**Background**
A consumer brand sells floor-care products to households in flats with hard floors and thin rugs. It wants a robot vacuum with a mop pad, which can also mist water into the room air. A contract maker will build it. The charging dock and infrared remote already exist and stay as they are.

**Goals**
- Run two hours on a charge. The rating label reads 14.4 V, 18 W.
- Suction of 1,600 Pa.
- Hold 400 ml of dust, 350 ml of mopping water and 120 ml of mist water.
- Sweep a band at least 300 mm wide, reaching past the robot's own sides.
- Travel at 0.25 m/s or more.
- Cross 10 mm door sills when vacuuming, and never drive off a stair.
- Notice furniture at a push below 5 N.
- Stay steady with the water full, empty or taken out.
- Let a repair shop change the battery with one screwdriver.

**Constraints**
- Body at most 360 mm long and wide and 85 mm high, to pass under furniture. It must turn round between chair legs 400 mm apart; soft bristles may touch them.
- At most 3.7 kg without water.
- The dock has two sprung contacts, 86 mm apart and 57 mm in from the robot's nose, which give 19 V and 1 A.
- Indoor use at 5 to 35 °C, with hair, dust and spilt water. IEC 60335-2-2 applies.
- 60,000 a year, at an ex-works cost of 65 euros.
- The maker is a plastics moulder that also assembles small appliances. Its moulds may have straight slides but no collapsing or unscrewing cores. Assembly is by hand with electric screwdrivers, and there is no paint line.

The designer's answer:

**What the floor asks of it**

At the mass limit with full water the robot weighs about 4.25 kg, or 42 N. On a rug, with rolling resistance taken as a tenth of that, each wheel pushes 2.1 N. On a 33 mm radius that is 0.07 N m.

The sill is the hard case. A wheel of that radius at a 10 mm step has its load 23.7 mm behind the edge. With half of a dry robot's 3.3 kg on it (without the nose weight, which the caster bears), it needs 16.2 N × 23.7 mm = 0.38 N m. I size the gears and axle for a peak of 0.4 N m.

**Round, with the dust in the middle and the water behind**

A square-fronted body of 360 by 360 mm would take a wider roller. With its axle in the middle, though, its front corners swing on a 255 mm radius, and it needs 510 mm to turn. A round body of 320 mm turns in 333 mm.

From front to rear come battery, roller, dust bin and water tank. The bin lifts out under a lid, and the tank slides out at the rear. Water in the middle would balance better, but dust would then need a duct past it to the rear, and the water a pipe to the pad. With the tank over the pad, two valves drip straight into the cloth.

**Keeping the nose down**

The full tank holds 0.55 kg, 107 mm behind the axle: 5.4 N × 0.107 m = 0.58 N m. I estimate the dry robot's moment the other way at 0.82 N m, so it stays on its front caster.

The battery must therefore lie in the nose. Its 205 g, 102.5 mm ahead of the axle, give 0.21 N m; over the axle they would give nothing, and the robot would tip at every start. Its tray is 2 mm steel for the same reason. At about 165 g it adds 0.17 N m, and a plastic one would lose most of that.

A steel weight of 0.16 kg hangs under the deck ahead of the tray, 134 mm ahead of the axle, and adds 1.6 N × 0.134 m = 0.21 N m. Without it, full water would leave only 0.03 N m, which a hard start could use up.

**Wheels that follow the floor**

The lowest point of the base, the bulge under the roller motor, is 5.5 mm above the floor. A 10 mm sill lifts the body there, and fixed wheels would hang. Each wheel therefore sits on a 50 mm arm that drops 20.6 mm. A spring of 0.40 N/mm, stretched 27 mm, pulls a 34.5 mm lever: 10.8 × 34.5/50, or about 7.4 N at the tyre. On flat floor the robot's weight holds the arms on their upper stops, so the springs don't set the ride height.

The nose, which carries the charging plates, is 7 mm up. Level to its front edge it would meet the sill head-on, so ahead of the plates its underside slopes up to 10.6 mm in the middle; towards the sides the round rim stays lower.

A motor in line with the axle would reach inward to about x = 71 mm, into the blower. It lies on the arm's pivot instead, and four spur stages run along the arm. They give 61.6:1, so 5,200 rpm becomes 84 rpm and 0.29 m/s. The 2 W motor gives 3.7 mN m; with 0.9 efficiency a stage, that is about 0.15 N m at the wheel, against the 0.13 N m rating.

The last stage has module 0.7. At 0.4 N m its teeth carry 36 N over a 4.7 mm face, about 29 MPa at the root with a form factor of 0.37. Module 0.5 with the same teeth would see 57 MPa, too much for acetal under repeated load.

**Getting dirt to the mouth**

The roller's mouth is 119 mm wide. Two side brushes, 98 mm off centre with a 73 mm reach, widen the sweep to 342 mm. Each has a 0.8 W motor and 31:1 gears, for 159 rpm and about 0.039 N m after losses, against the 0.035 N m rating, which is 0.48 N at the bristle tips.

The roller turns at 1,200 rpm through one gear pair and a toothed belt, 6.15:1. Its 5 W motor gives about 0.036 N m after losses, or 1.6 N at the bristles. The motor lies under the bin, which straddles it. Two ball bearings carry the roller, with flanges against hair. A blade in an open fork drives it, so it drops out once its frame is unclipped and the fork's slot stands upright.

**Air and water**

Air passes through the bin, a mesh, a pleated filter and a short duct to a bought brushless blower, and leaves through the right rear wall. The bin inlet has about 1,070 mm² and the exhaust slots about 600 mm², both more than the blower's 531 mm² inlet. Foam gaskets seal the joints from the bin's inlet to the blower.

Two drip valves pass 3 ml a minute together, or 360 ml in two hours. Open drips would go on wetting the floor at the dock, and a pump costs more. I make the mop chamber airtight and let air in through a small solenoid valve, so the flow stops with the robot. A piezo disc on a wick makes the mist from its own chamber.

**Seeing and feeling**

Three downward sensors look at the floor, one at the nose and one 31 mm ahead of each wheel's contact. At 0.29 m/s the side ones leave 0.1 s to stop. Infrared and ultrasonic sensors look ahead.

The bumper slides 4 mm on two posts against two springs of 0.36 N/mm, fitted 3 mm short. Light barriers trip after another 1.2 mm: 2 × 0.36 × 4.2 = 3.0 N.

**Where the 65 euros decide**

Only the blower is brushless; wheels, brushes and roller have brushed motors. Wheels and roller share one motor size and pinion. One arm cover, one set of wheel gears and one side gearbox serve both hands, which saves moulds.

At 60,000 a year nearly all plastic parts are injection moulded:
- flame-retardant PC-ABS for the shells, housings and gear cases;
- clear PC for the bin, so that its filling shows;
- ABS for the tank, whose halves are welded by ultrasound;
- acetal for the gears, TPU for tyres and brush hubs.

Where mould halves slide shut on each other the faces lean 3 degrees, so most openings need no slide. Gaskets are die-cut, the tray and charging plates stamped, the axles cold-headed. Motors, glass, bearings, battery, nose weight, belt and sensors are bought.

**Leads, assembly and repair**

Each lead to the main board, which lies above the roller, has its own socket there. Leads from the nose pass through a slotted wall under the battery. Those of the top shell and bumper have 120 mm to spare, so they are plugged with these parts lying beside the base.

The caster is pushed into the base from below. Then the base is filled from above: wheel arms, roller drive, side gearboxes, blower, board, bumper. The top shell follows with battery, nose weight and small boards, on six screws from below. Roller, bin, lid and tank come last. To change the battery, the shop takes out the bin and the tank, then removes those six screws and the tray's two, all with the same cross recess.

**Check against the brief**

- Size: met, 323 long, 320 wide, 76 mm high. Turning: met, 333 mm for the body.
- Mass: to be weighed; the budget is 3.46 kg.
- Run time: to be tested. A new pack gives 14.4 V × 3.0 Ah / 18 W = 2.4 h, which leaves a sixth of its capacity for wear. Cells of 2,600 mAh in the same size would give 2.08 h, and a 4% loss would use up that margin. The 18 W isn't shown yet: blower, roller, wheel and brush motors are rated at 12 + 5 + 4 + 1.6 = 22.6 W, which would give 1.9 h at most, as the brushed motors' ratings are shaft power and leave out their losses. The mean draw must be worked out, and the motors slowed if it passes 18 W.
- Suction: the blower is rated at 1,600 Pa; the value at the mouth is to be tested. Filter and leaks can only lower it, so if the buyer wants 1,600 Pa there, the blower must be stronger.
- Capacity: met, about 450 ml dust, 400 ml mop water, 150 ml mist water.
- Sweep: met, 342 mm. Speed: met, 0.29 m/s.
- Sills: missed with a full tank, where a wheel needs 18.9 N × 23.7 mm = 0.45 N m. Without water, to be tested: the caster takes the nose weight and about 5 N more, so a wheel needs 13.7 N × 23.7 mm = 0.32 N m. Held to 0.45 A, the motor gives at most 12 V / 545 rad/s × 0.45 A × 61.6 × 0.66 = 0.40 N m at the wheel, which its gears are sized for; 0.4 A would give 0.36 N m. But the bulge can ground, and a dropped tyre presses with only about 3.5 N. The manual has the tank taken out first, with its mop carrier, for it hangs to 6.5 mm and its drip valves to 4.1 mm. Whether that will do is still to be asked of the buyer. Square to the sill a tyre also needs a friction coefficient of 23.7/23 = 1.03, which its tread has yet to show; failing that, it needs deeper lugs or a softer TPU. More than about 15 degrees off square, the nose's round rim still meets the sill head-on: at 30 degrees it is only 7 + 0.14 × (143 × cos 30° - 117) = 8.0 mm up. Whether the robot then swings square and climbs, or sticks, is to be tested too; if it sticks, the ramp must run on round the rim.
- Stairs: missed in reverse; going forward, to be tested. Nothing looks down at the rear, so the controller lets the robot reverse only over ground just covered. Set in its dock by hand, though, it backs out over unseen ground and could fall on someone: two more cliff sensors must look down at the rear, outside the mop carrier. Still to be worked out are their windows, in the narrow rim between the carrier's straps and the side wall, and a way for their leads past the wheels and the exhaust chamber. The model that follows doesn't have these sensors yet, and that holds up its release.
- Bump force: met straight ahead, 3.0 N of the 5 N, with 2 N left for friction; slanting knocks are to be tested.
- Steadiness: to be tested. With full water 0.82 - 0.58 = 0.24 N m still hold the nose down; with the tank empty it is the whole 0.82 N m, and with the tank out more. The controller takes half a second over starts and reverse stops: with the mass taken as 40 mm up, 4.0 kg × 0.29 m/s / 0.5 s × 0.04 m = 0.09 N m then lifts the nose.
- Battery change: met, but the whole top must come off.
- Dock: met, plates 86 mm apart and 57 mm from the nose; charging takes 16.7 V × 0.9 A = 15 W of its 19 W. Remote: to be tested; its receiver has a clear window in the top glass.
- IEC 60335-2-2, hair, spills and temperature: to be tested.
- Tooling limits: not fully shown. No plastic part has a moulded thread, but the toolmaker must check each for undercuts that straight slides can't free. Assembly: missed in part. It is by hand, but the tank needs an ultrasonic welder, and pins and bushes a press; the maker has yet to say whether it can add them.
- Cost: not costed; quotes for parts, moulds and labour must be added up before release. Brushed motors, shared parts and the valve instead of a pump serve it.

design.py (build123d, millimetres) builds the pieces and their assembly, and ends with product, the parts list, where each made piece names the folder of its shop programs. Its other words: bodies: what moves as one, the first standing still; joins: how the copies of a body hold; joints: a tree, each at 0 in the pose drawn; after: joints that move first; holds_by: the pair that keeps a setting, or hand, or load; stops: copies that meet at the end of a range; couples: gears, screws, belts and cables; followers: pushed along until they touch; rolls: how it runs on the floor; springs: their two ends; cables: drawn only; order: each copy with the way it comes from, and how far; show: about six seconds of the product at work; comes_out: pulls right out; along: threaded on before the wire is fixed; bends: pressed aside as the other moves; limbs: a latch, tab or flap that bends as part of its piece; yearly: how many are made in a year; spec: the ratings, loads, sizes and flows of such a product; turn: leaves its place by turning; drives: what moves each axis; tools: tool points with their payload. Part 1 of 5:

FILE: design.py
"""+y is forward, +x its right."""

import math
from functools import cache

from build123d import *


def polar(radius, angle, centre=(0, 0)):
    return centre[0] + radius * math.cos(math.radians(angle)), centre[1] + radius * math.sin(math.radians(angle))


def pair(*points):
    """Each point and its image on the robot's left."""
    return [(side * x, y) for x, y in points for side in (1, -1)]


# Moulding and screws
DRAFT, SHUT = 0.7, 3  # a face leans by the second where the mould's halves slide shut beside it
PILOT, CLEAR, BOSS = 2.1, 2.9, 6  # for 2.6 tapping screws
SMALL_PILOT, SMALL_CLEAR, SMALL_BOSS = 1.8, 2.5, 5.4  # for 2.2 tapping screws
WELL_D, POST_D, POST_FLOOR = 5.3, 8.6, 2.5  # deep-set screws

# Body
BODY_R, TOP = 160, 76
WALL, RIB, ROOT_R = 3.5, 1.8, 0.8
BELLY = 10
FLOOR = BELLY + WALL
FLAT_R, CHAMFER_R, CHAMFER_Z = 137, 149, 17
LIP_R, LIP_Z = 151.5, 21
FLANK_Z, SEAM = 34, 42
SHELL_END = 40.5  # the side walls end here, behind the bumper
GLASS_T, TAPE_T, TAPE_W = 4, 0.8, 12  # the glass lies on foam tape, which takes up the plastic's expansion
GLASS_Z = TOP - GLASS_T
DECK_TOP = GLASS_Z - TAPE_T
DECK = DECK_TOP - 2.7
BROW_R, FACEPLATE_R = 152.5, 149.5
LINER_R, LINER_T, LINER_SPAN = 148, 3.5, (-42, 38)  # inner wall of the flanks, and where it runs in y
POST_Z, REAR_POST_Z = 29.5, 62
GUIDE_POST, SIDE_POST, REAR_POSTS = (45.5, 123), (128.5, 24), [(82, -108), (-87, -115)]

# Underside
PLATEAU_Z, PLATEAU_R, PLATEAU_FOOT, PLATEAU_EDGE = 7, 143, 78, 91
NOSE_RAMP = (117, 0.14)  # from that y on the plateau rises by that slope, so that the nose rides up a sill
BULGE_X, BULGE_CHORD, BULGE_SAG = (-89, -48), 34, 4.5
BULGE_PAD = [(-86.5, -36), (-86.5, -50), (-82, -53), (-82, -55.5), (-64, -55.5), (-64, -47), (-50, -38), (-50, -36)]
LABEL = (-34, 34, -20, 9)
GRIP_SLOTS = [(-2, 26, -37, -33), (-2, 26, -30.5, -26.5)]
DRAINS = [(x, y) for x in (-107, -89) for y in (38, 57)]
HATCH, HATCH_T, HATCH_HOOK_Z, BARB_W = (63.5, 87, -45, 27), 1.5, 22, 6.4
PLATE_AT, PLATE_SIZE, PLATE_T, PLATE_TAB = (43, 104), (26, 22), 0.5, 16
ROCKER_AT, ROCKER_Z = (114.5, 45.5), 15
PORTS, PORT_TAIL, PORT_Z, PLUG_FRONTS = [(86, 48.5), (98, 48.5)], 12, 11.5, (6, 4.5)
PORT_NOSES, PORT_BORES, PORT_SIDE, PORT_TOP = (8, 6), ((6, 10), (3.6, 14.2)), 9, PORT_Z + 15  # for a 5.5 x 2.1 x 9.5 DC plug and a 3.5 x 14 jack plug
PORT_SCREWS = [(92, 38.5), (92, 58.5)]
BAY_NOTCH, VENT_HOLE = (61, 64.6, -131.5, -127.5), (-82.7, -119.8)
CLIFFS = [(142.5, 10.5), (146, 90), (142.5, 169.5)]  # radius and angle of the three cliff windows
CLIFF_SIZE, CLIFF_Z, CLIFF_SEAT = (27, 6), 15.5, 19.8
VENTS, VENT_SIZE = [(146, 240.3), (149.5, 241.1), (153, 241.8)], (17, 2)  # radius and angle of the slots that air the body

# Gears: involute, 20 degrees; the small ones are shifted out and their mates in
MODULE, BACKLASH = 0.5, 0.05
PINION_Z, SHIFT = 13, 0.3
PIN_D, PIN_BORE = 2, 2.12
PIN_TIP_SEAT, KNURL = 2.04, 0.09  # a pin's knurled foot is pressed into its case, and its tip lies in a blind hole of the cover
PINION_GATE_R, AXLE_GATE_R = 2.2, 9.7  # the scar of a gear's gate runs on that radius, in a groove of the case
PIN_SLOT = 0.2  # each way along the row, where one cover takes several pins

# Drive wheels
WHEEL_X, WHEEL_Y, TYRE_D, TYRE_W, TYRE_T, TREADS = 110.5, -5, 66, 17, 3, 40
WHEEL_Z, WEB = TYRE_D / 2, 2.4
WHEEL_PINIONS, WHEEL_GEARS = (PINION_Z, PINION_Z, PINION_Z, 9), (28, 34, 40, 32)
LAST_MODULE, LAST_SHIFTS, LAST_SPAN, LAST_W = 0.7, (0.45, 0.17), 14.75, 4.7  # the last stage is coarser, and both its gears are shifted out: 29 MPa at 0.4 N m
GEAR_X = [sum(MODULE * (PINION_Z + z) / 2 for z in WHEEL_GEARS[:n]) for n in (1, 2, 3)]
GEAR_X.append(GEAR_X[-1] + LAST_SPAN)
WHEEL_RATIO = math.prod(WHEEL_GEARS) / math.prod(WHEEL_PINIONS)
ARM_X, ARM_L, ARM_TILT, ARM_DROP = 120, GEAR_X[-1], 4, 24
PIVOT_Y, PIVOT_Z = polar(-ARM_L, ARM_TILT, (WHEEL_Y, WHEEL_Z))
ARM_ROOT_R, ARM_WAIST_R, ARM_HUB_R = 13, 10, 14
CASE_T, CASE_WALL, ARM_DEPTH = 1.8, 1.6, 10.6
ARM_SCREWS = [(x, side * y) for x, y in ((32, 13.3), (ARM_L + 11, 11.2)) for side in (1, -1)]
TRUNNION_D, LEVER_L, LEVER_T, LEVER_R = 8, 34.5, 3, 4
AXLE_D, AXLE_TIP_D, AXLE_SQUARE, AXLE_HEX = 5, 3, 3.4, 8
CLIP_BORE, CLIP_D, CLIP_T = 2.38, 6, 0.6  # DIN 6799 size 2.3, sprung into the deepest groove that can be rolled
WELL_IN, WELL_OUT, WELL_NOTCH, WELL_REAR, WELL_FRONT, WELL_STEP = 99, 134.7, 136.5, -42.5, 28.5, (122, 17)
HOOD_REAR, HOOD_WALL, HOOD_ROOF = -68.5, 3, 51
ARCH_WALL, ARCH_SIDE = 2, 1.5  # the hood is thinner over the tyre and outboard of it, where the wheel leans in its play
HOOD_SCREWS = [(93.5, -24), (113.5, -75.5)]
SPRING_X = ARM_X + ARM_DEPTH - LEVER_T / 2
SPRING_EYE = polar(LEVER_L, 90 + ARM_TILT, (PIVOT_Y, PIVOT_Z))
ARM_SPRING = dict(wire=0.7, outer=6, active_coils=40, free_length=38, fitted_length=65, ends="hooks")  # 7.4 N at the tyre, 3.5 N when it has dropped
SPRING_POST_Y, SPRING_POST_Z = SPRING_EYE[0] + LEVER_R + ARM_SPRING["fitted_length"] + 3.5, SPRING_EYE[1] + 0.8

# Motors, by their catalogue sizes
MOTOR_D, MOTOR_L, MOTOR_BOSS_D, MOTOR_HOLES, SHAFT_D = 24.4, 30.8, 6.5, 8.5, 2
MOTOR_SCREW_SEAT = 5.3  # a flat in the floor's fillet, for the head of an M2.5 screw
FLAT_MOTOR_D, FLAT_MOTOR_L = 32, 19.5
SWITCH_SIZE, SWITCH_HOLES, SWITCH_NOSE = (12.8, 6.5, 5.8), 3.25, 6.6  # the free nose, from the middle
SWITCH_TRAVEL, SWITCH_PRESS = 2, 1.5  # it trips after 0.8
LEVER_LEAN = math.radians(ARM_DROP - ARM_TILT)  # the lever meets the drop switch in the last 3 degrees of the drop
DROP_SWITCH_AT = (SPRING_X, PIVOT_Y + (HOOD_ROOF + SWITCH_SIZE[2] / 2 + 0.2 - PIVOT_Z) * math.tan(LEVER_LEAN) + LEVER_R / math.cos(LEVER_LEAN) + SWITCH_NOSE - SWITCH_PRESS)

# Caster
CASTER_Y, CASTER_WELL_R, CASTER_ROOF, CASTER_SOCKET_Z = 115.5, 26.5, 35, 42.5
CASTER_TRAIL, CASTER_D, CASTER_W, CASTER_TREADS, CASTER_PIN_HOLE = 11, 27, 12, 18, 3
STEM_HEAD, STEM_NECK, RING_D, RING_WIRE = (7, 1.2), 3.2, 4.6, 0.45
DOME_R, DOME_Z, DOME_RIM, FORK_ROOF, STEM_D, DOME_RIBS = 22, 7, 26, 28.5, 4, (-5, 0, 5)

# Side brushes
BRUSH_AT, BRUSH_PHASES, BRUSH_REACH = (98, 82), (66, 0), 73
DISH_R, DISH_FLOOR_R, DISH_Z = 25, 14.5, 15.5
HUB_DISH, HUB_SEAT, HUB_WASHER = 12, 6.9, (5.6, 0.5)
HUB_D, HUB_Z, HUB_TOP, SOCKET_R, TUFT_Z, TUFT_D, TUFT_ROOT, BRUSH_SQUARE = 26, 4.5, 13.5, 19, 6, 3, 6, 5
SIDE_PINION_Z, SIDE_GEAR_Z, SIDE_SHIFT = 10, 56, 0.45
SIDE_SPAN = MODULE * (SIDE_PINION_Z + SIDE_GEAR_Z) / 2
SIDE_RATIO = (SIDE_GEAR_Z / SIDE_PINION_Z) ** 2
SIDE_TURNS, SIDE_CASE_R, SIDE_FLOOR, SIDE_RIM, SIDE_JOURNAL = (135, 45), 16.5, DISH_Z + WALL, 31, 7
SIDE_EARS = [(-19.5, 0), (SIDE_SPAN + 19.5, 0)]

# Roller, its frame and its drive
ROLLER_Y, ROLLER_Z, ROLLER_D, CORE_D, CORE_BORE, CORE_L, CORE_X = 50.5, 22, 45, 15, 8, 111.5, -2.75
ROLLER_PIN, ROW_TUFTS, TUFT_PITCH = 51.5, 32, 3.3
GUARD_D, GUARD_PLAY = 19, 1  # the caps' flanges against hair
BEARING_BORE, BEARING_D, BEARING_W = 6, 13, 5  # 686
BEARING_OUT = CORE_L / 2 + 3  # from the core's middle to each bearing
FRAME, FRAME_MOUTH = (-68, 61.5, 19, 77), (-60.3, 59, 29.8, 74.5)
FRAME_LATCHES, LATCH_W, LATCH_Y, FRAME_TONGUES, FRAME_TAB = (-57.5, 52.5), 11, 12.2, (-28, 28), (-78, 7)
SCRAPER_SLOT, SCRAPER_LIP, FRAME_GROOVE = (26.7, 28.2), (35, 1), (23.4, 24.4)
CHAMBER_R, CHAMBER_REAR, CHAMBER_WALL = 23.3, 24.3, 2.4
THROAT = (-30, 30, 26, 44)  # x and z of the passage into the bin
CHAMBER_SCREWS = [(-46, 82), (46, 82), (-46, 15)]
DRIVE_X, DRIVE_DEPTH, DRIVE_GEAR_Z, BELT_PITCH, PULLEY_TEETH, FORK_D = -73, 12.5, 40, 2, (12, 24), 10
DRIVE_MOTOR, JACK_ANGLE = (20.5, 24), 160  # seen from the left, as -y and z
DRIVE_JACK = polar(MODULE * (PINION_Z + DRIVE_GEAR_Z) / 2, JACK_ANGLE, DRIVE_MOTOR)
DRIVE_OUT = (-ROLLER_Y, ROLLER_Z)
DRIVE_SCREWS = [(-22, 38.6), (-17, 16.2), (35, 28)]
DRIVE_FEET, DRIVE_FOOT_Z = [(-67.5, -38.5), (-67.5, 2)], 19
ROLLER_RATIO = DRIVE_GEAR_Z / PINION_Z * PULLEY_TEETH[1] / PULLEY_TEETH[0]

# Bumper
BUMPER_CENTRE, BUMPER_END, BUMPER_TRAVEL, BUMPER_SWING, BUMPER_WALL = (0, -3), 45, 4, 0.7, 3
SKIRT_Z, BUMPER_TOP = LIP_Z + 0.3, DECK - 0.3
BUMPER_SCREWS = pair((45.5, 139), (137.5, 52))  # their posts stand between the obstacle sensors' beams
WINDOW_END, WINDOW_TOP, SONAR_Z, SONAR_ANGLES, SONAR_D = 23, 64, 49, (62, 90, 118), 10  # the window ends at that angle
STRIP_X, STRIP_R, STRIP_Z = 86, 164.3, 22.5
NOSE_LEAD_X = 9  # where the lead of the nose's cliff sensor passes the skirt
EYE_ANGLE, EYE_W, EYE_R, EYE_Z = 52, 22, 154, 31  # the wall sensor's window
WALL_SENSOR, WALL_SENSOR_Z = (16, 3.6, 3), 28.2
BUMPER_SPRING_AT = (62, 111)
BUMPER_SPRING = dict(wire=0.5, outer=5.5, active_coils=14, free_length=23, fitted_length=20, ends="closed")
BARRIER_AT, BARRIER_Z, BARRIER_TRIP = (45.5, 105), 17, 1.2

# Bin and air path
BIN_LEFT, BIN_STEP_X, BIN_RIGHT, BIN_REAR, BIN_STEP_Y, BIN_FRONT = -92.4, -37, 54, -64, 9, 22
BIN_RIM, BIN_STEP_Z, BIN_SILL_Z, BIN_WALL, BIN_PLAY = 66.3, 44.3, 21, 1.5, 0.4
BIN_GATE = (-20, -21)
BIN_TOE = (44.5, 19.2)  # beside the frame's latch the bin's floor runs forward to the roller's housing
SADDLE_X, SADDLE_Z, SADDLE_R, LEG_X = -70, 29.3, 15.2, -61.5  # the bin straddles the roller's motor, with a leg down to the floor behind it
LEG_Y, WELL_FOOT = -DRIVE_MOTOR[0] - SADDLE_R, FLOOR + 6.2
BIN_LID_Z, BIN_SKIRT, BIN_SEAL_W, BIN_GRIPS, BIN_GRIP = BIN_RIM + 1.4, 6, 2.4, [(0, -50), (0, -23)], (24, 20)
BIN_HINGE, BIN_HINGES, KNUCKLE_R, KNUCKLE_W, KNUCKLE_TAIL, EAR_W = (24.8, 67), (-80, 42), 2.2, 7.6, 5, 3
BIN_LID_OPEN = round(math.degrees(math.acos((BIN_FRONT - BIN_HINGE[0]) / math.hypot(KNUCKLE_TAIL, KNUCKLE_R)) - math.atan2(KNUCKLE_R, KNUCKLE_TAIL)), 1)  # the knuckles' tails meet the bin's wall
CATCH_X, CATCH_W, CATCH_Z, CATCH_LIFT = (BIN_LEFT + BIN_RIGHT) / 2, 24, 51, 4.2
WELL_END = BIN_STEP_X + 1.1  # of the rear wall of the bin's well, under the panel
BIN_SWITCH_AT, BIN_SWITCH_Z = (BIN_STEP_X + 0.37 - SWITCH_NOSE + SWITCH_PRESS, 1), 19
FILTER_SIZE, FILTER_T, MESH_T, FILTER_X, FILTER_Z = (80, 42), 12, 2, BIN_RIGHT - BIN_WALL - 2.3, BIN_SILL_Z + BIN_WALL
OUTLET, GASKET_W, GASKET_T = (-57, 15, 26, 61), 4, 4  # y and z of the window behind the filter
DUCT_X, PLENUM_X, DUCT_WALL = 56.7, 64.7, 1.5
BLOWER, BLOWER_X, BLOWER_R, BLOWER_W, BLOWER_INLET = (-4, 40.4), 66.8, 26.5, 18, 26  # y and z of its axis
BLOWER_FEET, BLOWER_FOOT_Z = [(90, 17), (90, -34)], 26
DUCT_SCREWS = [polar(19, angle, BLOWER) for angle in (50, 200)]
SNOUT, SNOUT_END, EXHAUST_Y = (BLOWER_X, BLOWER_X + BLOWER_W, 44.2, 64.6), -38, (-32, -90)  # x and z of the blower's outlet
GRILLE_ANGLES, GRILLE_W, GRILLE_TOP = [298 + 2.2 * k for k in range(11)], 4.2, 61  # the slots are that wide at the seam

# Battery: it lies across the nose, where it balances the full tank
BATTERY, BATTERY_Y, BATTERY_PADS = (136, 37.5, 19.5), 97.5, pair((48, 0))
BATTERY_Z = DECK - 1.4 - BATTERY[2]
TRAY_T, TRAY_H, TRAY_W, TRAY_L, TRAY_FLANGE, TRAY_HOLES = 2, 19, BATTERY[1] + 1, 156, 132, pair((71.7, 0))  # its two bosses keep the pack from sliding
WEIGHT, WEIGHT_Z, WEIGHT_SLOT, WEIGHT_SCREWS = (-40, 40, 119.2, 139.2), (44.6, 58.6), (-4.5, 4.5, 127.2, 140), pair((33, 129))  # the lead of the nose's sensor board drops through the slot

# Tank and mop
TANK_X, TANK_FRONT, TANK_Z, TANK_WALL, TANK_DIVIDER = 61, -72.2, 6.5, 1.8, 25
WELD_STEP, WELD_W, DIRECTOR = 1.2, 1, (0.6, 0.4)  # ultrasonic step joint, and width and height of its energy director
WELD_TOP = SEAM + WELD_STEP + DIRECTOR[0] * DIRECTOR[1] / 2 / WELD_W
BAY_X, BAY_WALL, PARTITION = 61.4, 2.4, (-71.8, -70)
RAIL_W, RAIL_T, RAIL_END = 2.4, 2.5, TANK_FRONT - 4
FILLERS, FILLER_D, DRIPS = [(-35, -112), (41, -133)], 14, [(-28, -86), (14, -86)]
MIST_AT, MIST_Z, MIST_VENT, MIST_SCREWS, MIST_SEAT = (44.5, -104.5), 64, (30, -117), [(30.5, -97.5), (54, -117)], 72
POCKET, VALVE, VALVE_PORT, MIST_DRIVER = (11, 58.7, -92, -74.3), (12, 32, -87.5, -75.5), (17, -81.5), (35, 57, -91, -80)
CONTACT_X, CONTACT_PITCH, CONTACT_W, CONTACT_Z = 49, 4, 13, 65.5
LATCH_HALF, LATCH_FLOOR, LATCH_Z, LATCH_ROOT, LATCH_HOOK, LATCH_PRESS = 8.5, 68, 70.7, -110, -80.5, 3.4
TONGUE_Z = TOP - 3
CARRIER_R, CARRIER_CENTRE, CARRIER_FRONT, CARRIER_RIM = 138.5, (0, -5), -56, 9
STUDS, STUD_D = pair((46, -88)), 11.4  # with the magnets that hold the carrier under the tank
HOOK_TAPES, HOOK_TAPE = [*pair((48, -74)), (0, -129)], (60, 10, 0.6)
PAD_R, PAD_CENTRE, PAD_FRONT, PAD_T, PAD_FREE, HEM = 136.5, (0, -6), -64.5, 4, 5, 3  # the floor presses its pile from 5 to 4
STRAP_X, STRAP_W, STRAP_T = 106, 9.5, 0.7

# Top and boards
LID_X, LID_REAR, LID_HINGE, LID_OPEN, LID_BAR, LID_BAR_T, LID_RIM, LID_PLAY = 93, -69.6, (33, 70.4), 105, 8, 3.2, 1.5, 0.4
LID_FLOOR, PANEL_Z, GUTTER_Z, LID_NOTCH = DECK_TOP - RIB, DECK_TOP - RIB - 2, 64.4, (36, 24)
LID_SLOT = LID_HINGE[0] + (TOP - LID_HINGE[1]) * math.tan(math.radians(LID_OPEN / 2))  # the edge on which the open lid leans
STUB_D, STUB_END, HINGE_SCREW = 7, LID_X + 4.5, (LID_X + 9, LID_HINGE[0])
HINGE_CAP = (LID_X + 0.6, LID_X + 16, 2 * LID_HINGE[0] - LID_SLOT - RIB, LID_SLOT + RIB)
MAGNET_AT, MAGNET_D, MAGNET_T = (82, -58), 8, 2  # 6 N, four times what the lid pulls when the robot lies on its back
MAIN_BOARD, MAIN_Z, MAIN_HOLES, BOARD_T = (-84, 84, 27, 72), 52, pair((50, 32), (50, 60)), 1.6
KEY_BOARD, KEY_Z, KEY_HOLES, KEYS, LAMP_Y, RECEIVER_AT = (-46, 40, 43.5, 64), 62, pair((35, 47.5)), [(x, 57) for x in (-14, 0, 14)], 47, (29, 57.5)
KEY_SOCKET_Y, SENSOR_SOCKET_Y, SOCKET_Z, SOCKET_ROW = 54, -4.5, MAIN_Z + 4, 67.5
EDGE_SOCKETS = {  # side entry, on the main board: edge and place along it
    "battery": ("front", 77), "right wheel": ("right", 35), "rocker": ("right", 46.5), "charging": ("right", 55.2), "tank": ("rear", 63),
    "left wheel": ("left", 35), "roller": ("left", 46.5), "bin": ("left", 55.2)}
TOP_SOCKETS = {  # top entry: x and y
    **{f"{hand} {name}": (side * x, y) for hand, side in (("right", 1), ("left", -1)) for name, x, y in (
        ("flank eye", 62.5, 60), ("cliff", 67, 53), ("brush", 58, 53), ("drop", 69, 46), ("eye", 60, SOCKET_ROW), ("bump", 49, SOCKET_ROW), ("sonar", 29.5, SOCKET_ROW))},
    "blower": (48, 53), "service": (59, 46), "keys": (-57, 46), "wall": (39.3, SOCKET_ROW), "plates": (20, SOCKET_ROW),
    "nose cliff": (9, SOCKET_ROW), "nose sonar": (-8, SOCKET_ROW), "nose eye": (-18.7, SOCKET_ROW)}
SENSOR_R, SENSOR_ANGLES, SENSOR_SIZE, SENSOR_HOLES, SENSOR_Z = 136, (28, 49, 90, 131, 152), (26, 16), pair((9.5, -4)), 64  # they look out above the ultrasonic sensors

# Ribs on the right half of the floor and under the deck, as x and y ranges
FLOOR_RIBS = [(59, 97, -68, -66)]
COMB, COMB_Z, COMB_SLOTS = (8, 66, 88.6, 90.4), (36, 45), (8.5, 19, 29.5, 39.3, 49)  # a wall under the battery, whose slots keep the leads from the nose in place
DECK_RIBS = [(100, 157, 38, 40), (24, 26, 120, 138), (140, 157, -30, -28), (140, 157, -2, 0)]
RIB_H, BULKHEAD = 6, (63, 134, -88, -88 + RIB)  # behind the bulkhead lies the exhaust chamber

ADD, CUT, KEEP = Mode.ADD, Mode.SUBTRACT, Mode.INTERSECT
SIDE_VIEW = Plane.YZ  # sketched in y and z, pulled along +x
REAR_VIEW = Plane.XZ  # sketched in x and z, pulled along -y


# ---------------------------------------------------------------- sketches and features
def rect(x0, x1, y0, y1, r=0):
    with BuildSketch() as sketch:
        with Locations(((x0 + x1) / 2, (y0 + y1) / 2)):
            Rectangle(abs(x1 - x0), abs(y1 - y0))
        if r:
            fillet(sketch.vertices(), r)
    return sketch.sketch


def rects(points, w, h, r=0):
    return [rect(x - w / 2, x + w / 2, y - h / 2, y + h / 2, r) for x, y in points]


def discs(points, d):
    with BuildSketch() as sketch:
        with Locations(*points):
            Circle(d / 2)
    return sketch.sketch


def disc(d, at=(0, 0)):
    return discs([at], d)


def outline(points):
    """A closed outline; a third number in a point is the radius of the arc that leads to it, negative if it turns left."""
    with BuildSketch() as sketch:
        with BuildLine():
            for a, b in zip(points, [*points[1:], points[0]]):
                RadiusArc(a[:2], b[:2], b[2] * (1 + 1e-9)) if len(b) > 2 else Line(a[:2], b[:2])
        make_face()
    return sketch.sketch


def link(a, ra, b, rb):
    """Two circles and their outer tangents."""
    way = math.degrees(math.atan2(b[1] - a[1], b[0] - a[0]))
    spread = math.degrees(math.acos((ra - rb) / math.dist(a, b)))
    with BuildSketch() as sketch:
        with BuildLine():
            near = ThreePointArc(polar(ra, way + spread, a), polar(-ra, way, a), polar(ra, way - spread, a))
            far = ThreePointArc(polar(rb, way - spread, b), polar(rb, way, b), polar(rb, way + spread, b))
            Line(near @ 1, far @ 0)
            Line(far @ 1, near @ 0)
        make_face()
    return sketch.sketch


def spot(radius, angle, centre=(0, 0)):
    """A place on a circle, with its +y pointing outward."""
    return Location((*polar(radius, angle, centre), 0), angle - 90)


def both(*sketches):
    """Each sketch and its image on the robot's left."""
    return [each for sketch in sketches for each in (sketch, sketch.mirror(Plane.YZ))]


def drafted(sketches, z0, z1, angle=DRAFT, plane=Plane.XY):
    """The sketches extruded from z0 to z1; they narrow on the way by the draft angle, or widen if it is negative."""
    solids, way = [], Vector(0, 0, math.copysign(1, z1 - z0))
    for sketch in sketches if isinstance(sketches, list) else [sketches]:
        for face in sketch.faces():
            solid = Solid.extrude(face.moved(Pos(0, 0, z0)), way * abs(z1 - z0))
            if angle:
                sides = [side for side in solid.faces() if abs(side.normal_at().Z) < 0.5]
                solid = solid.draft(sides, Plane((0, 0, z0), z_dir=way), angle)
            solids.append(solid.moved(plane.location))
    return solids


def pull(sketches, z0, z1, angle=DRAFT, mode=ADD, plane=Plane.XY):
    """Feature: an extrusion with draft."""
    add(drafted(sketches, z0, z1, angle, plane), mode=mode)


def cut(sketches, z0, z1, angle=DRAFT, plane=Plane.XY):
    """Feature: a pocket or hole with draft."""
    pull(sketches, z0, z1, angle, CUT, plane)


def spun(profile, at=((0, 0),), plane=Plane.XY):
    """A profile in radius and height, revolved about each point."""
    solid = Solid.revolve(outline(profile).face().moved(Plane.XZ.location), 360, Axis.Z)
    return [solid.moved(plane.location * Pos(x, y)) for x, y in at]


def turn(profile, at=((0, 0),), mode=ADD, plane=Plane.XY):
    """Feature: a revolve."""
    add(spun(profile, at, plane), mode=mode)


def corners(part, inside=True):
    """The edges at which a part's faces meet in a sharp inside corner, or in an outside one."""
    seen, sharp = {}, []
    for face in part.faces():
        for edge in face.edges():
            normal = face.normal_at(edge @ 0.5)
            if normal.cross(seen.setdefault(edge, normal)).dot(edge % 0.5) * (-1 if inside else 1) > 0.2:
                sharp.append(edge)
    return ShapeList(sharp)


def level(edges, *heights):
    """Those of the edges that lie level at one of the heights."""
    return [edge for edge in edges if any(all(abs((edge @ t).Z - z) < 0.01 for t in (0, 0.5, 1)) for z in heights)]


def round_room(room, mouth, r):
    """Feature: the corners of a room that is to be cut from a piece are rounded, except at the height of its mouth."""
    sharp = corners(room, inside=False)
    fillet([edge for edge in sharp if not level([edge], mouth)], r)


def dished(sketches, z0, z1, r, angle=DRAFT):
    """Drafted solids whose edges at z1 are rounded: the steel of pockets with a fillet round the floor."""
    return [solid.fillet(r, level(solid.edges(), z1)) for solid in drafted(sketches, z0, z1, angle)]


def pilots(points, z0, z1, d=PILOT):
    """Cored pilot holes for tapping screws, from z0 to z1, with a lead-in."""
    way, taper = math.copysign(1, z1 - z0), lean(abs(z1 - z0), 0.5)
    return spun([(0, z0), (d / 2 + 0.4, z0), (d / 2 + taper / 2, z0 + way * 0.4), (d / 2 - taper / 2, z1), (0, z1)], points)


def screw_holes(points, z0, z1, d=PILOT):
    """Feature: pilot holes."""
    add(pilots(points, z0, z1, d), mode=CUT)


def pegs(points, z0, z1, d):
    """Pegs with a lead-in, which keep a part from turning about its one screw."""
    way = math.copysign(1, z1 - z0)
    return spun([(0, z0), (d / 2, z0), (d / 2 - 0.03, z1 - way * 0.4), (d / 2 - 0.4, z1), (0, z1)], points)


def wells(points, z0, top):
    """Deep counterbores from z0 up through posts that end at top."""
    seat = top - POST_FLOOR
    return spun([(0, z0), (WELL_D / 2 + lean(seat - z0, 0.6), z0), (WELL_D / 2, seat), (CLEAR / 2, seat), (CLEAR / 2, top), (0, top)], points)


def lean(height, angle=DRAFT):
    """How far a drafted wall leans over that height."""
    return height * math.tan(math.radians(angle))


@cache
def teeth(count, shift, bore, module=MODULE):
    """An involute spur gear's outline round a bore, with a tooth on +x."""
    pitch, pressure = module * count / 2, math.radians(20)
    base, root, tip = pitch * math.cos(pressure), pitch - module * (1.25 - shift), pitch + module * min(1 + shift, 1.3)
    thick = module * (math.pi / 2 + 2 * shift * math.tan(pressure)) - BACKLASH
    involute = lambda a: math.tan(a) - a
    half = lambda r: math.degrees(thick / 2 / pitch + involute(pressure) - involute(math.acos(min(base / r, 1))))
    foot, edges = max(base, root), []
    for k in range(count):
        flank = lambda r, side, step=0: polar(r, 360 * (k + step) / count + side * half(r))
        for side in (-1, 1):
            edges.append(Edge.make_three_point_arc(flank(foot, side), flank((foot + tip) / 2, side), flank(tip, side)))
        edges.append(Edge.make_line(flank(tip, -1), flank(tip, 1)))
        if foot - root > 0.02:
            edges.append(Edge.make_three_point_arc(flank(foot, 1), polar(root, 360 * (k + 0.5) / count), flank(foot, -1, 1)))
        else:
            edges.append(Edge.make_line(flank(foot, 1), flank(foot, -1, 1)))
    return Face(Wire(edges), [Wire.make_circle(bore / 2)])


def meshing(driver_turn, driver, follower, way):
    """The turn that puts a follower's gaps on its driver's teeth; way points from the driver to the follower."""
    return way + 180 + 180 / follower - (driver_turn - way) * driver / follower


def pulley_r(count):
    """Tip radius of a GT2 pulley."""
    return count * BELT_PITCH / 2 / math.pi - 0.254


def pulley(count):
    with BuildSketch() as sketch:
        Circle(pulley_r(count))
        with PolarLocations(pulley_r(count) - 0.18, count):
            Circle(0.57, mode=CUT)
    return sketch.sketch


# ---------------------------------------------------------------- the skin
@cache
def tub(w=0):
    """The lower body, or the room that lies a wall w inside it."""
    step = [(LIP_R - 0.67 * w, LIP_Z + 0.73 * w)] if w else [(LIP_R, LIP_Z), (LIP_R + 1, LIP_Z)]
    rim = SEAM + (3 if w else 0)
    return spun([(0, BELLY + w), (FLAT_R - 0.27 * w, BELLY + w), (CHAMFER_R - 0.7 * w, CHAMFER_Z + 0.75 * w), *step,
                 (BODY_R - 0.2 - w, FLANK_Z, -16.5 + w), (BODY_R - w, rim), (0, rim)])[0]


@cache
def crown(w=0, ceiling=TOP):
    """The upper body, or the room that lies a wall w inside it."""
    edge, r, foot = BODY_R - 0.5 - w, 6 - min(1.5 * w, 3), SEAM - (1 if w else 0)
    return spun([(0, foot), (BODY_R - w, foot), (edge, ceiling - r), (edge - r, ceiling, -r), (0, ceiling)])[0]


@cache
def belly(w=0):
    """The lower body with its plateau, motor bulge, brush dishes and caster well, or the room a wall w inside."""
    with BuildPart() as plateau:
        turn([(0, PLATEAU_Z + w), (PLATEAU_R - 0.6 * w, PLATEAU_Z + w), (CHAMFER_R - 0.8 - 0.9 * w, CHAMFER_Z + 0.5 + 0.6 * w), (0, CHAMFER_Z + 0.5 + 0.6 * w)])
        ramp = outline([(PLATEAU_FOOT - 0.9, BELLY + 0.2 + w), (PLATEAU_EDGE + 4.3, PLATEAU_Z - 1 + w), (NOSE_RAMP[0] - 1 / NOSE_RAMP[1], PLATEAU_Z - 1 + w), (BODY_R, PLATEAU_Z + (BODY_R - NOSE_RAMP[0]) * NOSE_RAMP[1] + w), (BODY_R, 30), (PLATEAU_FOOT - 0.9, 30)])
        pull(ramp, -BRUSH_AT[0], BRUSH_AT[0], 0, KEEP, SIDE_VIEW)
        turn([(0, PLATEAU_Z - 1 + w), (DISH_R + 15.5, PLATEAU_Z - 1 + w), (DISH_R + 4, BELLY + 0.4 + w), (DISH_R - 6, 31), (0, 31)], pair(BRUSH_AT), CUT)
        cut(both(rect(BRUSH_AT[0] - 12, BODY_R, 0, BODY_R)), 0, 40, 0)
    with BuildPart() as body:
        add([tub(w), plateau.part])
        radius = BULGE_CHORD**2 / 8 / BULGE_SAG + BULGE_SAG / 2
        with BuildPart(mode=ADD):
            pull(disc(2 * (radius - w), (-DRIVE_MOTOR[0], BELLY - BULGE_SAG + radius)), BULGE_X[0] - 1, BULGE_X[1] + 1, 0, plane=SIDE_VIEW)
            pull(rect(BULGE_X[0] + 0.4 * w, BULGE_X[1] - 0.4 * w, -50, 10), BELLY + 0.5 + w, 0, 1, KEEP)
        turn([(0, 5), (DISH_R + w / 3, 5), (DISH_R + w / 3, BELLY - 0.1 + w), (DISH_FLOOR_R + w / 3, DISH_Z + w), (0, DISH_Z + w)], pair(BRUSH_AT), CUT)
        well = CASTER_WELL_R + 0.7 * w
        turn([(0, 5), (well, 5), (well - 0.4, CASTER_ROOF - 3), (well - 3.4 - 0.7 * w, CASTER_ROOF + 0.8 * w, -3 - 0.9 * w), (0, CASTER_ROOF + 0.8 * w)], [(0, CASTER_Y)], CUT)
    return body.part


def within_skin(z):
    """What lies inside the thin skin at the bumper's ends, from the seam to the height z."""
    return drafted(disc(2 * BODY_R - 2.2), SEAM + math.copysign(3, SEAM - z), z, SHUT if z < SEAM else 1)


def bumper_gap(z):
    """What the bumper takes out of a shell, from the seam to the height z; a thin skin stays, to cover the bumper's ends."""
    start = SEAM + math.copysign(3, SEAM - z)
    with BuildPart() as gap:
        pull(rect(-200, 200, SHELL_END, 220), start, z, SHUT)
        with BuildPart(mode=CUT):
            pull(rect(-200, 200, 0, BUMPER_END - 0.9), start, z, -SHUT)
            add(within_skin(z), mode=CUT)
    return gap.part


def liner(z):
    """The inner wall of the flanks and the bulkhead of the exhaust chamber, from the seam to the height z."""
    start = SEAM + math.copysign(0.2, z - SEAM)
    with BuildPart() as wall:
        pull(disc(2 * (LINER_R + LINER_T)), start, z, -0.5)
        cut(disc(2 * LINER_R), start, z, 0.5)
        pull(rect(-200, 200, *LINER_SPAN), start, z, -0.5, KEEP)
        pull(rect(*BULKHEAD), start, z, -0.5)
    return wall.part


def bay(z):
    """The tank's bay, from the seam to the height z."""
    front = PARTITION[0] - (0.5 if z > SEAM else 0)
    return drafted(rect(-BAY_X, BAY_X, -200, front), SEAM + math.copysign(3, SEAM - z), z, -0.5)[0]


def bay_head():
    """The front of the bay in the top shell, under the latch's tongue."""
    with BuildPart() as head:
        pull(rect(-BAY_X - 0.9, BAY_X + 0.9, -200, PARTITION[0] + lean(15)), SEAM - 3, TONGUE_Z, 0.6)
        pull(rect(-200, 200, LATCH_HOOK - 9, 0), SEAM - 3, TONGUE_Z, SHUT, KEEP)
    return head.part


def rail_slots():
    """The ledges on which the tank slides home; their ends stop it."""
    return drafted(rect(-BAY_X - RAIL_W - 0.5, BAY_X + RAIL_W + 0.5, -200, RAIL_END), SEAM - RAIL_T, SEAM + 3, -SHUT)[0]


def hood_outline(grow=0):
    """The room of the right wheel and its arm, grown by a wall."""
    g, h = grow, 0.4 * grow
    return outline([(WELL_IN - g, HOOD_REAR - g), (WELL_OUT - 1 + h, HOOD_REAR - g), (WELL_NOTCH + g, HOOD_REAR + 6 - h), (WELL_NOTCH + g, WHEEL_Y + 8 + h),
                    (WELL_OUT + 0.3 + g, WHEEL_Y + 12 + h), (WELL_OUT + 0.3 + g, WELL_STEP[1] + g), (WELL_STEP[0] + g, WELL_STEP[1] + g),
                    (WELL_STEP[0] + g, WELL_FRONT + 1.5 + g), (WELL_IN - g, WELL_FRONT + 1.5 + g)])


def pivot_seats(side=1, beyond=0):
    """The bores in which the motor's can and the arm's trunnion turn; the outer two may run on beyond the walls."""
    seats = ((MOTOR_D + 0.8, WELL_IN - 5 - beyond, WELL_IN + 2), (MOTOR_D + 0.3, ARM_X - 5, ARM_X + 1), (TRUNNION_D + 0.3, WELL_NOTCH - 1, WELL_NOTCH + 4 + beyond))
    return [solid for d, x0, x1 in seats for solid in drafted(disc(d, (PIVOT_Y, PIVOT_Z)), side * x0, side * x1, 0, SIDE_VIEW)]


def side_place(k):
    """The gearbox of the right (0) or left (1) side brush."""
    return Location((*pair(BRUSH_AT)[k], 0), SIDE_TURNS[k])


def placed(places, points):
    return [tuple((place * Pos(x, y)).position)[:2] for place in places for x, y in points]


SIDE_SCREWS = placed([side_place(0), side_place(1)], SIDE_EARS)
SENSOR_PLACES = [spot(SENSOR_R, angle) for angle in SENSOR_ANGLES]
SENSOR_SCREWS, SENSOR_PEGS = (placed(SENSOR_PLACES, [hole]) for hole in SENSOR_HOLES)
BARRIER_SCREWS = pair((BARRIER_AT[0], BARRIER_AT[1] - 6.5))
TRAY_SCREWS = [(x, BATTERY_Y) for x, _ in TRAY_HOLES]
GUIDE_POSTS = pair(GUIDE_POST)
WHEEL_POSTS = pair(SIDE_POST, *HOOD_SCREWS)
CHAMBER_LUG_Z = FLOOR + 6


def arm_stop_z():
    """Height of the arm's lower edge over the rear of the wheel opening, when it has dropped."""
    waist = polar(GEAR_X[0], ARM_TILT - ARM_DROP, (PIVOT_Y, PIVOT_Z))
    slope = math.radians(ARM_DROP - ARM_TILT) + math.asin((ARM_HUB_R - ARM_WAIST_R) / (ARM_L - GEAR_X[0]))
    return waist[1] - ARM_WAIST_R / math.cos(slope) - (WELL_REAR - waist[0]) * math.tan(slope)


# ---------------------------------------------------------------- shells
BIN_SWITCH_SCREW, BIN_SWITCH_PEG = [(BIN_SWITCH_AT[0], BIN_SWITCH_AT[1] + k * SWITCH_HOLES) for k in (1, -1)]
DROP_SWITCH_SCREW, DROP_SWITCH_PEG = [(DROP_SWITCH_AT[0] + k * SWITCH_HOLES, DROP_SWITCH_AT[1]) for k in (1, -1)]
HATCH_X, HATCH_Y = (HATCH[0] + HATCH[1]) / 2, (HATCH[2] + HATCH[3]) / 2


def cliff_outlines(grow):
    return [spot(*at) * rects([(0, 0)], CLIFF_SIZE[0] + grow, CLIFF_SIZE[1] + grow, 1.5)[0] for at in CLIFFS]


def standing(sketches, top, angle=DRAFT):
    """Walls or bosses that rise from the base's floor to their size at the height top."""
    return drafted(sketches, top, PLATEAU_Z, -angle)


def base_fittings():
    """All that stands on the base's floor."""
    spring_x, spring_y = BUMPER_SPRING_AT
    sill_x, sill_y, leg_y = DUCT_X + RIB + 0.1, BIN_STEP_Y + RIB - 0.2, LEG_Y + RIB + 0.2
    with BuildPart() as fittings:
        add(standing(both(hood_outline(HOOD_WALL)), PIVOT_Z))
        cut(both(hood_outline()), PIVOT_Z, PLATEAU_Z)
        add([  # motor saddles, the walls of the tank's bay and the posts
            *standing(both(rect(ARM_X - 2.2, ARM_X - 0.3, HOOD_REAR - 1, WELL_REAR + 1.2)), PIVOT_Z, 0.5),
            *standing(rect(-BAY_X - BAY_WALL, BAY_X + BAY_WALL, -BODY_R, PARTITION[1] - 0.2), SEAM, 0.5),
            *standing(discs(GUIDE_POSTS, POST_D), POST_Z),
            *standing(discs(REAR_POSTS, POST_D), REAR_POST_Z),
            *standing(discs(WHEEL_POSTS, POST_D), PIVOT_Z),
            *standing(both(rect(WELL_STEP[0] + 1, SIDE_POST[0] + 3, WELL_STEP[1] + 1, SIDE_POST[1] + 3)), PIVOT_Z)])
        add([  # screw bosses
            *standing(discs(SIDE_SCREWS, BOSS), SIDE_RIM - 2),
            *standing(discs(CHAMBER_SCREWS, BOSS), CHAMBER_LUG_Z),
            *standing(discs(DRIVE_FEET, BOSS), DRIVE_FOOT_Z),
            *standing(discs(BLOWER_FEET, BOSS), BLOWER_FOOT_Z - 2),
            *standing(discs(PORT_SCREWS, SMALL_BOSS), PORT_TOP),
            *standing([discs(BARRIER_SCREWS, SMALL_BOSS), *rects(pair(BARRIER_AT), 10, RIB)], BARRIER_Z),
            *standing([disc(SMALL_BOSS - 0.6, BIN_SWITCH_SCREW), disc(3.2, BIN_SWITCH_PEG)], BIN_SWITCH_Z),
            *pegs([BIN_SWITCH_PEG], BIN_SWITCH_Z, BIN_SWITCH_Z + 3, 2.2)])
        add([  # frames of the cliff windows, rocker, sockets and bumper springs
            *standing(cliff_outlines(3.6), CLIFF_SEAT),
            *standing(rects([ROCKER_AT], 21, 27, 2), ROCKER_Z + 2),
            *standing(rect(PORTS[0][0] - 6.3, PORTS[1][0] + 6.3, PORTS[0][1] - 6.3, PORTS[0][1] + 6.3, 1), FLOOR + 8),
            *standing(both(rect(spring_x - 4.7, spring_x + 4.7, spring_y - 2, spring_y + 8)), SKIRT_Z + 5)])
        add([  # hatch catches, and the low walls of the bin's well, which guide the bin and back the duct
            *standing([rect(HATCH_X - 5, HATCH_X + 5, y + way * 0.2, y + way * 2.2) for y, way in ((HATCH[2], -1), (HATCH[3], 1))], HATCH_HOOK_Z, 0.5),
            *standing([rect(LEG_X - 1.6, LEG_X + 0.2, PARTITION[1] - 1, leg_y), rect(LEG_X - 1, BIN_STEP_X - 1, leg_y - RIB, leg_y), rect(BIN_STEP_X - 1.6, BIN_STEP_X + 0.2, leg_y - RIB, FRAME[2] - 0.7),
                       rect(BIN_TOE[0] + 4, sill_x + 1, sill_y - RIB, sill_y)], BIN_SWITCH_Z - 0.2),
            *standing(rect(sill_x, sill_x + RIB, PARTITION[1] - 1, sill_y), OUTLET[2] - 2, 0.5),
            *standing([rect(x - 1, x + 1, PARTITION[1] - 1, BIN_REAR + 0.05) for x in (-1, 35)], SEAM, 0.5)])  # these hold the bin against its inlet gasket
        add(standing(both(rect(*COMB)), COMB_Z[1], 0.5))
        cut(rects(pair(*[(x, COMB[2]) for x in COMB_SLOTS]), 6, 8), COMB_Z[1], COMB_Z[0])
        add([liner(BELLY), *standing(both(*[rect(*rib) for rib in FLOOR_RIBS]), FLOOR + RIB_H, 0.5)])
        with BuildPart(mode=KEEP):
            add(belly(WALL / 2))
            pull(disc(2 * FACEPLATE_R + 2), SEAM, TOP, 0)
    return fittings.part


def screw_wells():
    return [*wells(GUIDE_POSTS, 6, POST_Z), *wells(WHEEL_POSTS, 6, PIVOT_Z), *wells(REAR_POSTS, 6, REAR_POST_Z)]


def vents():
    return drafted([spot(*at) * rects([(0, 0)], *VENT_SIZE, 0.6)[0] for at in VENTS], FLANK_Z - 3, BELLY, 0.5)

@cache
def make_base():
    spring_x, spring_y = BUMPER_SPRING_AT
    tab_x, tab_half = (PLATE_SIZE[0] - PLATE_T) / 2, FRAME_TAB[1] / 2 + 0.3
    wheel_opening = outline([(WELL_IN + 0.3, WELL_REAR), (WELL_OUT, WELL_REAR), (WELL_OUT, WHEEL_Y - 11), (WELL_NOTCH - 0.3, WHEEL_Y - 8.5), (WELL_NOTCH - 0.3, WHEEL_Y + 5), (WELL_OUT, WHEEL_Y + 7.5),
                             (WELL_OUT, WELL_STEP[1] - 0.3), (WELL_STEP[0] - 0.3, WELL_STEP[1] - 0.3), (WELL_STEP[0] - 0.3, WELL_FRONT), (WELL_IN + 0.3, WELL_FRONT)])
    with BuildPart() as base:
        add(belly())
        add(belly(WALL), mode=CUT)
        turn([(BODY_R - WALL + 0.1, SEAM), (BODY_R - 1.7, SEAM), (BODY_R - 1.8, SEAM + 2), (BODY_R - WALL + 0.2, SEAM + 2)])
        with BuildPart(mode=CUT):  # the side wall gives way to the bumper
            add(bumper_gap(LIP_Z))
            cut(disc(2 * CHAMFER_R - 4), BELLY, TOP, 0)
        with BuildPart(mode=CUT):  # the skin ends where the flank turns under
            pull(rect(-200, 200, SHELL_END + lean(SEAM + 4 - FLANK_Z, SHUT), BUMPER_END + 5), FLANK_Z - 1, LIP_Z + 1, -DRAFT)
            add(within_skin(LIP_Z), mode=CUT)
        with BuildPart(mode=CUT):  # the chamfer is thinner under each arm
            pull(both(rect(ARM_X + 5, WELL_OUT - 1.4, HOOD_REAR + 0.5, WELL_REAR + 1)), PIVOT_Z, FLOOR)
            add(tub(1.4), mode=KEEP)
        add([  # the arms' lower stops, the caster's socket and the pad behind the bulge
            base_fittings(),
            *drafted(both(rect(ARM_X + 6, ARM_X + ARM_DEPTH, WELL_REAR - 3, WELL_REAR)), FLOOR - 0.5, arm_stop_z(), 0),
            *drafted(disc(9, (0, CASTER_Y)), CASTER_SOCKET_Z, CASTER_ROOF + 1, -DRAFT),
            *drafted(outline(BULGE_PAD), BELLY + 0.5, BELLY - 0.3, 0)])
        add([  # tank bay with the slots of its rails; wheel openings and pivots
            bay(5),
            rail_slots(),
            *drafted(both(wheel_opening), FLOOR + 3.5, 8, 0.5),
            *pivot_seats(1), *pivot_seats(-1)], mode=CUT)
        add([  # roller opening with the notches of the frame, and the sump of its drive; caster and brush shafts
            *drafted([rect(FRAME[0] - 0.3, FRAME[1] + 0.3, FRAME[2] - 0.3, FRAME[3] + 0.3), rect(FRAME_TAB[0] - 0.3, FRAME[0], ROLLER_Y - tab_half, ROLLER_Y + tab_half),
                      *[rect(x - LATCH_W / 2 - 0.4, x + LATCH_W / 2 + 0.4, LATCH_Y - 0.2, FRAME[2]) for x in FRAME_LATCHES]], 8, FLOOR + 0.5, 0),
            *drafted([rect(DRIVE_X - DRIVE_DEPTH - 2.1, DRIVE_X + 0.5, -DRIVE_MOTOR[0], ROLLER_Y + 8), rect(BULGE_X[1] - 3, BIN_STEP_X - 2.5, -DRIVE_MOTOR[0] - 7, -DRIVE_MOTOR[0] + 7)], FLOOR + 1, BELLY + 1.5, 0),
            *spun([(0, CASTER_ROOF), (STEM_D / 2 + 0.6, CASTER_ROOF), (STEM_D / 2 + 0.17, CASTER_ROOF + 0.5), (STEM_D / 2 + 0.08, CASTER_SOCKET_Z), (0, CASTER_SOCKET_Z)], [(0, CASTER_Y)]),
            *drafted(discs(pair(BRUSH_AT), SIDE_JOURNAL + 4.2), DISH_Z - 1, DISH_Z + WALL + 1, 0)], mode=CUT)
        add([  # screws
            *screw_wells(),
            *pilots(PORT_SCREWS, PORT_TOP, PORT_TOP - 7, SMALL_PILOT),
            *pilots(SIDE_SCREWS, SIDE_RIM - 2, DISH_Z + 1),
            *pilots(CHAMBER_SCREWS, CHAMBER_LUG_Z, BELLY + 2),
            *pilots(DRIVE_FEET, DRIVE_FOOT_Z, BELLY + 2),
            *pilots(BLOWER_FEET, BLOWER_FOOT_Z - 2, BLOWER_FOOT_Z - 8.7),
            *pilots(BARRIER_SCREWS, BARRIER_Z, PLATEAU_Z + WALL, SMALL_PILOT),
            *pilots([BIN_SWITCH_SCREW], BIN_SWITCH_Z, BELLY + 2, SMALL_PILOT)], mode=CUT)
        add([  # seats of springs, cliff windows, rocker, sockets, charging plates and hatch
            *drafted(both(rect(spring_x - 2.95, spring_x + 2.95, spring_y, spring_y + 9)), SKIRT_Z + 5, SKIRT_Z + (BUMPER_WALL - BUMPER_SPRING["outer"]) / 2, 0.5),
            *drafted(both(rect(spring_x - 1.8, spring_x + 1.8, spring_y + 0.5, spring_y + 9)), SKIRT_Z, BELLY + 1, 0.5),
            *drafted(cliff_outlines(0.4), CASTER_ROOF + 4, 6, 0.5),
            *drafted(spot(*CLIFFS[1]) * rects([(0, 0)], CLIFF_SIZE[0] + 8, 4)[0], CASTER_ROOF + 4, CLIFF_SEAT, 0.5),
            *drafted(rects([ROCKER_AT], 17.5, 23.5, 1), 8, ROCKER_Z),
            *drafted(rects([ROCKER_AT], 13, 19.2), ROCKER_Z - 1, ROCKER_Z + 3, 0),
            *drafted([rect(x - 4.7, x + 4.7, y - PORT_TAIL - 4.5, y + front + 1, 1) for (x, y), front in zip(PORTS, PLUG_FRONTS)], 8, PORT_Z, 0),
            *drafted(rects(PORTS, PORT_SIDE + 0.4, PORT_SIDE + 0.4), FLOOR + 8, FLOOR, 0.5),
            *drafted([*[disc(nose + 0.2, port) for port, nose in zip(PORTS, PORT_NOSES)], discs([(x, y - PORT_TAIL) for x, y in PORTS], 2)], 9, FLOOR + 3, 0),
            *drafted(rects(pair((PLATE_AT[0] - tab_x, PLATE_AT[1]), (PLATE_AT[0] + tab_x, PLATE_AT[1])), 1.4, PLATE_TAB + 0.4), 5, PLATEAU_Z + WALL + 0.5, 0),
            *drafted(rect(HATCH[0] - 0.2, HATCH[1] + 0.2, HATCH[2] - 0.2, HATCH[3] + 0.2, 1), 8, BELLY + HATCH_T, 0),
            *drafted(rects([(HATCH[1], HATCH_Y)], 1.4, 3, 0.5), 8, BELLY + HATCH_T, 0),  # a nick for the scar of the hatch's gate
            *drafted([rect(HATCH[0] + 1.5, HATCH[1] - 1.5, HATCH[2] + 3, HATCH[3] - 3, 1), rect(HATCH_X - 4.4, HATCH_X + 4.4, HATCH[2] - 0.1, HATCH[3] + 0.1)], 9, FLOOR + 0.5, 0)], mode=CUT)
        add([  # label field, slots, drains, the notches beside the tank, and vents
            *drafted(both(rect(*BAY_NOTCH)), 9, CHAMFER_Z - 0.8, 1),
            *drafted(disc(2.8, VENT_HOLE), 9, LIP_Z + 1, 0),
            *drafted(rect(*LABEL, 1), 9, BELLY + 0.4, 0),
            *drafted(disc(6, BIN_GATE), FLOOR, FLOOR - 0.5, 10),  # the scar of the bin's gate lies in it
            *drafted([rect(*slot, 0.8) for slot in GRIP_SLOTS], 9, BELLY + 1, 20),
            *spun([(0, 9), (2.4, 9), (2.4, BELLY), (1, BELLY + 1.2), (1, FLOOR + 3), (0, FLOOR + 3)], DRAINS),
            *vents()], mode=CUT)
        add([  # lands in place of feather edges, on the lip ahead of the nose's window and on the bars between the vents
            *drafted(spot(*CLIFFS[1]) * rect(-CLIFF_SIZE[0] / 2, CLIFF_SIZE[0] / 2, 2, 6), CHAMFER_Z - 1, CLIFF_SEAT - 1, 0),
            *drafted(spot(*VENTS[1]) * rect(0.6 - VENT_SIZE[0] / 2, VENT_SIZE[0] / 2 - 0.6, 0, 3), CHAMFER_Z, LIP_Z - 0.4, 0),
            *drafted(spot(*VENTS[1]) * rect(0.6 - VENT_SIZE[0] / 2, VENT_SIZE[0] / 2 - 0.6, -3, 0), LIP_Z + 3, LIP_Z + 0.4, 0)], mode=CUT)
    return base.part


def hinge_slots():
    """The seats of the lid's stubs, open above."""
    (y, z), r = LID_HINGE, STUB_D / 2 + 0.12
    slot = outline([(y - r - 0.05, TOP), (y - r, z), (y + r, z, -r), (y + r + 0.05, TOP)])
    return [solid for side in (1, -1) for solid in drafted(slot, side * LID_X, side * (STUB_END + 0.5), 0, SIDE_VIEW)]


def motor_arch(r):
    """A tunnel about the roller's motor, open below; its sides lean."""
    y, z = -DRIVE_MOTOR[0], DRIVE_MOTOR[1]
    reach, rise = polar(r, SHUT)
    foot = reach + lean(z + rise - BELLY, SHUT)
    return drafted(outline([(y - foot, BELLY), (y + foot, BELLY), (y + reach, z + rise), (y - reach, z + rise, -r)]), BIN_LEFT, BIN_RIGHT + 1, 0, SIDE_VIEW)


def bin_room():
    """The upper part of the bin's well, down to its shelves."""
    rear, right, shelf = BIN_REAR - BIN_PLAY, BIN_RIGHT + BIN_PLAY, BIN_STEP_Z - 0.3
    with BuildPart() as room:
        add(dished(rect(SADDLE_X - BIN_PLAY, 0, rear, CHAMBER_REAR), LID_FLOOR, SADDLE_Z - 0.3, RIB / 2, 0.5))
        pull(rect(LEG_X - BIN_PLAY, 0, rear, -DRIVE_MOTOR[0]), LID_FLOOR, WELL_FOOT, 0.5)
        add(motor_arch(SADDLE_R - BIN_PLAY), mode=CUT)
        cut(rect(WELL_END + 4, 200, -200, 200), PANEL_Z, FLOOR, -SHUT)
        add(dished(rect(BIN_LEFT - BIN_PLAY, right, rear, CHAMBER_REAR), LID_FLOOR, shelf, RIB / 2, 0.5))
        cut([rect(WELL_END, 200, -200, rear), rect(right, 200, -200, 200)], PANEL_Z, FLOOR, -SHUT)  # where no wall stands
    return room.part


def chamber_notch():
    """Where the front wall of the bin's well steps over the roller's housing."""
    return drafted(rect(CHAMBER_X[0] - CHAMBER_WALL - 0.6, LID_X, CHAMBER_REAR - 0.6, LID_SLOT), ROLLER_Z + CHAMBER_R + CHAMBER_WALL + 0.4, FLOOR, -SHUT)[0]


def grille():
    """The exhaust slots in the right rear flank, open to the seam."""
    return drafted([spot(BODY_R, angle) * rect(-GRILLE_W / 2, GRILLE_W / 2, -WALL - 2, 2) for angle in GRILLE_ANGLES], SEAM, GRILLE_TOP, SHUT)


def bin_well():
    """The walls that shut the bin off from the boards and the roller's motor, the panel over the blower, and the gutter under the lid's hinge, which drains into the well."""
    frame, left, shelf = LID_X + LID_PLAY + RIB, BIN_LEFT - BIN_PLAY - RIB, BIN_STEP_Z - 0.3 - RIB
    rear = BIN_REAR - BIN_PLAY - RIB
    with BuildPart() as well:
        pull(rect(SADDLE_X - BIN_PLAY - RIB, BIN_STEP_X - 1, rear, CHAMBER_REAR + RIB), LID_FLOOR, SADDLE_Z - 0.3 - RIB, 0.5)
        pull(rect(LEG_X - BIN_PLAY - RIB, BIN_STEP_X - 1, rear, -DRIVE_MOTOR[0]), LID_FLOOR, WELL_FOOT, 0.5)
        add(motor_arch(SADDLE_R - BIN_PLAY - RIB), mode=CUT)
        pull(rect(-frame, frame, PARTITION[0], LID_SLOT + RIB), DECK_TOP, PANEL_Z, 0.5)
        pull(rect(-frame, frame, CHAMBER_REAR - 2.1, LID_SLOT + RIB), DECK_TOP, GUTTER_Z - RIB, 0.5)
        pull(rect(left, BIN_STEP_X - 1, rear, CHAMBER_REAR + RIB), LID_FLOOR, shelf, 0.5)
        pull(rect(left, DUCT_X + RIB, CHAMBER_REAR - 0.4, CHAMBER_REAR + RIB), LID_FLOOR, shelf, 0.5)
        pull([rect(BIN_STEP_X - 1.9, BIN_STEP_X - 0.5, *span) for span in ((PARTITION[1] + 0.5, rear + 1), (LEG_Y - 1, CHAMBER_REAR - 1))], WELL_FOOT, PANEL_Z + 1, -0.5)
        pull(rect(BIN_STEP_X - 1.9, BIN_STEP_X - 0.5, PARTITION[1] - 1, PARTITION[1] + 1), SEAM + 0.3, PANEL_Z + 1, -0.5)
        pull(rect(DUCT_X + RIB + 0.1, DUCT_X + 2 * RIB, OUTLET[0], CHAMBER_REAR - 1), OUTLET[3] + 2.5, PANEL_Z + 1, -0.5)  # backs the duct
        with BuildPart(mode=ADD):  # the rear wall's leaning end
            pull(rect(BIN_STEP_X - 6, WELL_END, PARTITION[1], 0), PANEL_Z, WELL_FOOT, SHUT)
            pull(rect(left, 0, rear, BIN_REAR + 1), LID_FLOOR, WELL_FOOT, 0.5, KEEP)
        add(chamber_notch(), mode=CUT)
        cut(rects([BIN_SWITCH_AT], 20, SWITCH_SIZE[0] + 1.2), BIN_SWITCH_Z, BIN_SWITCH_Z + SWITCH_SIZE[2] + 0.5)
    return well.part
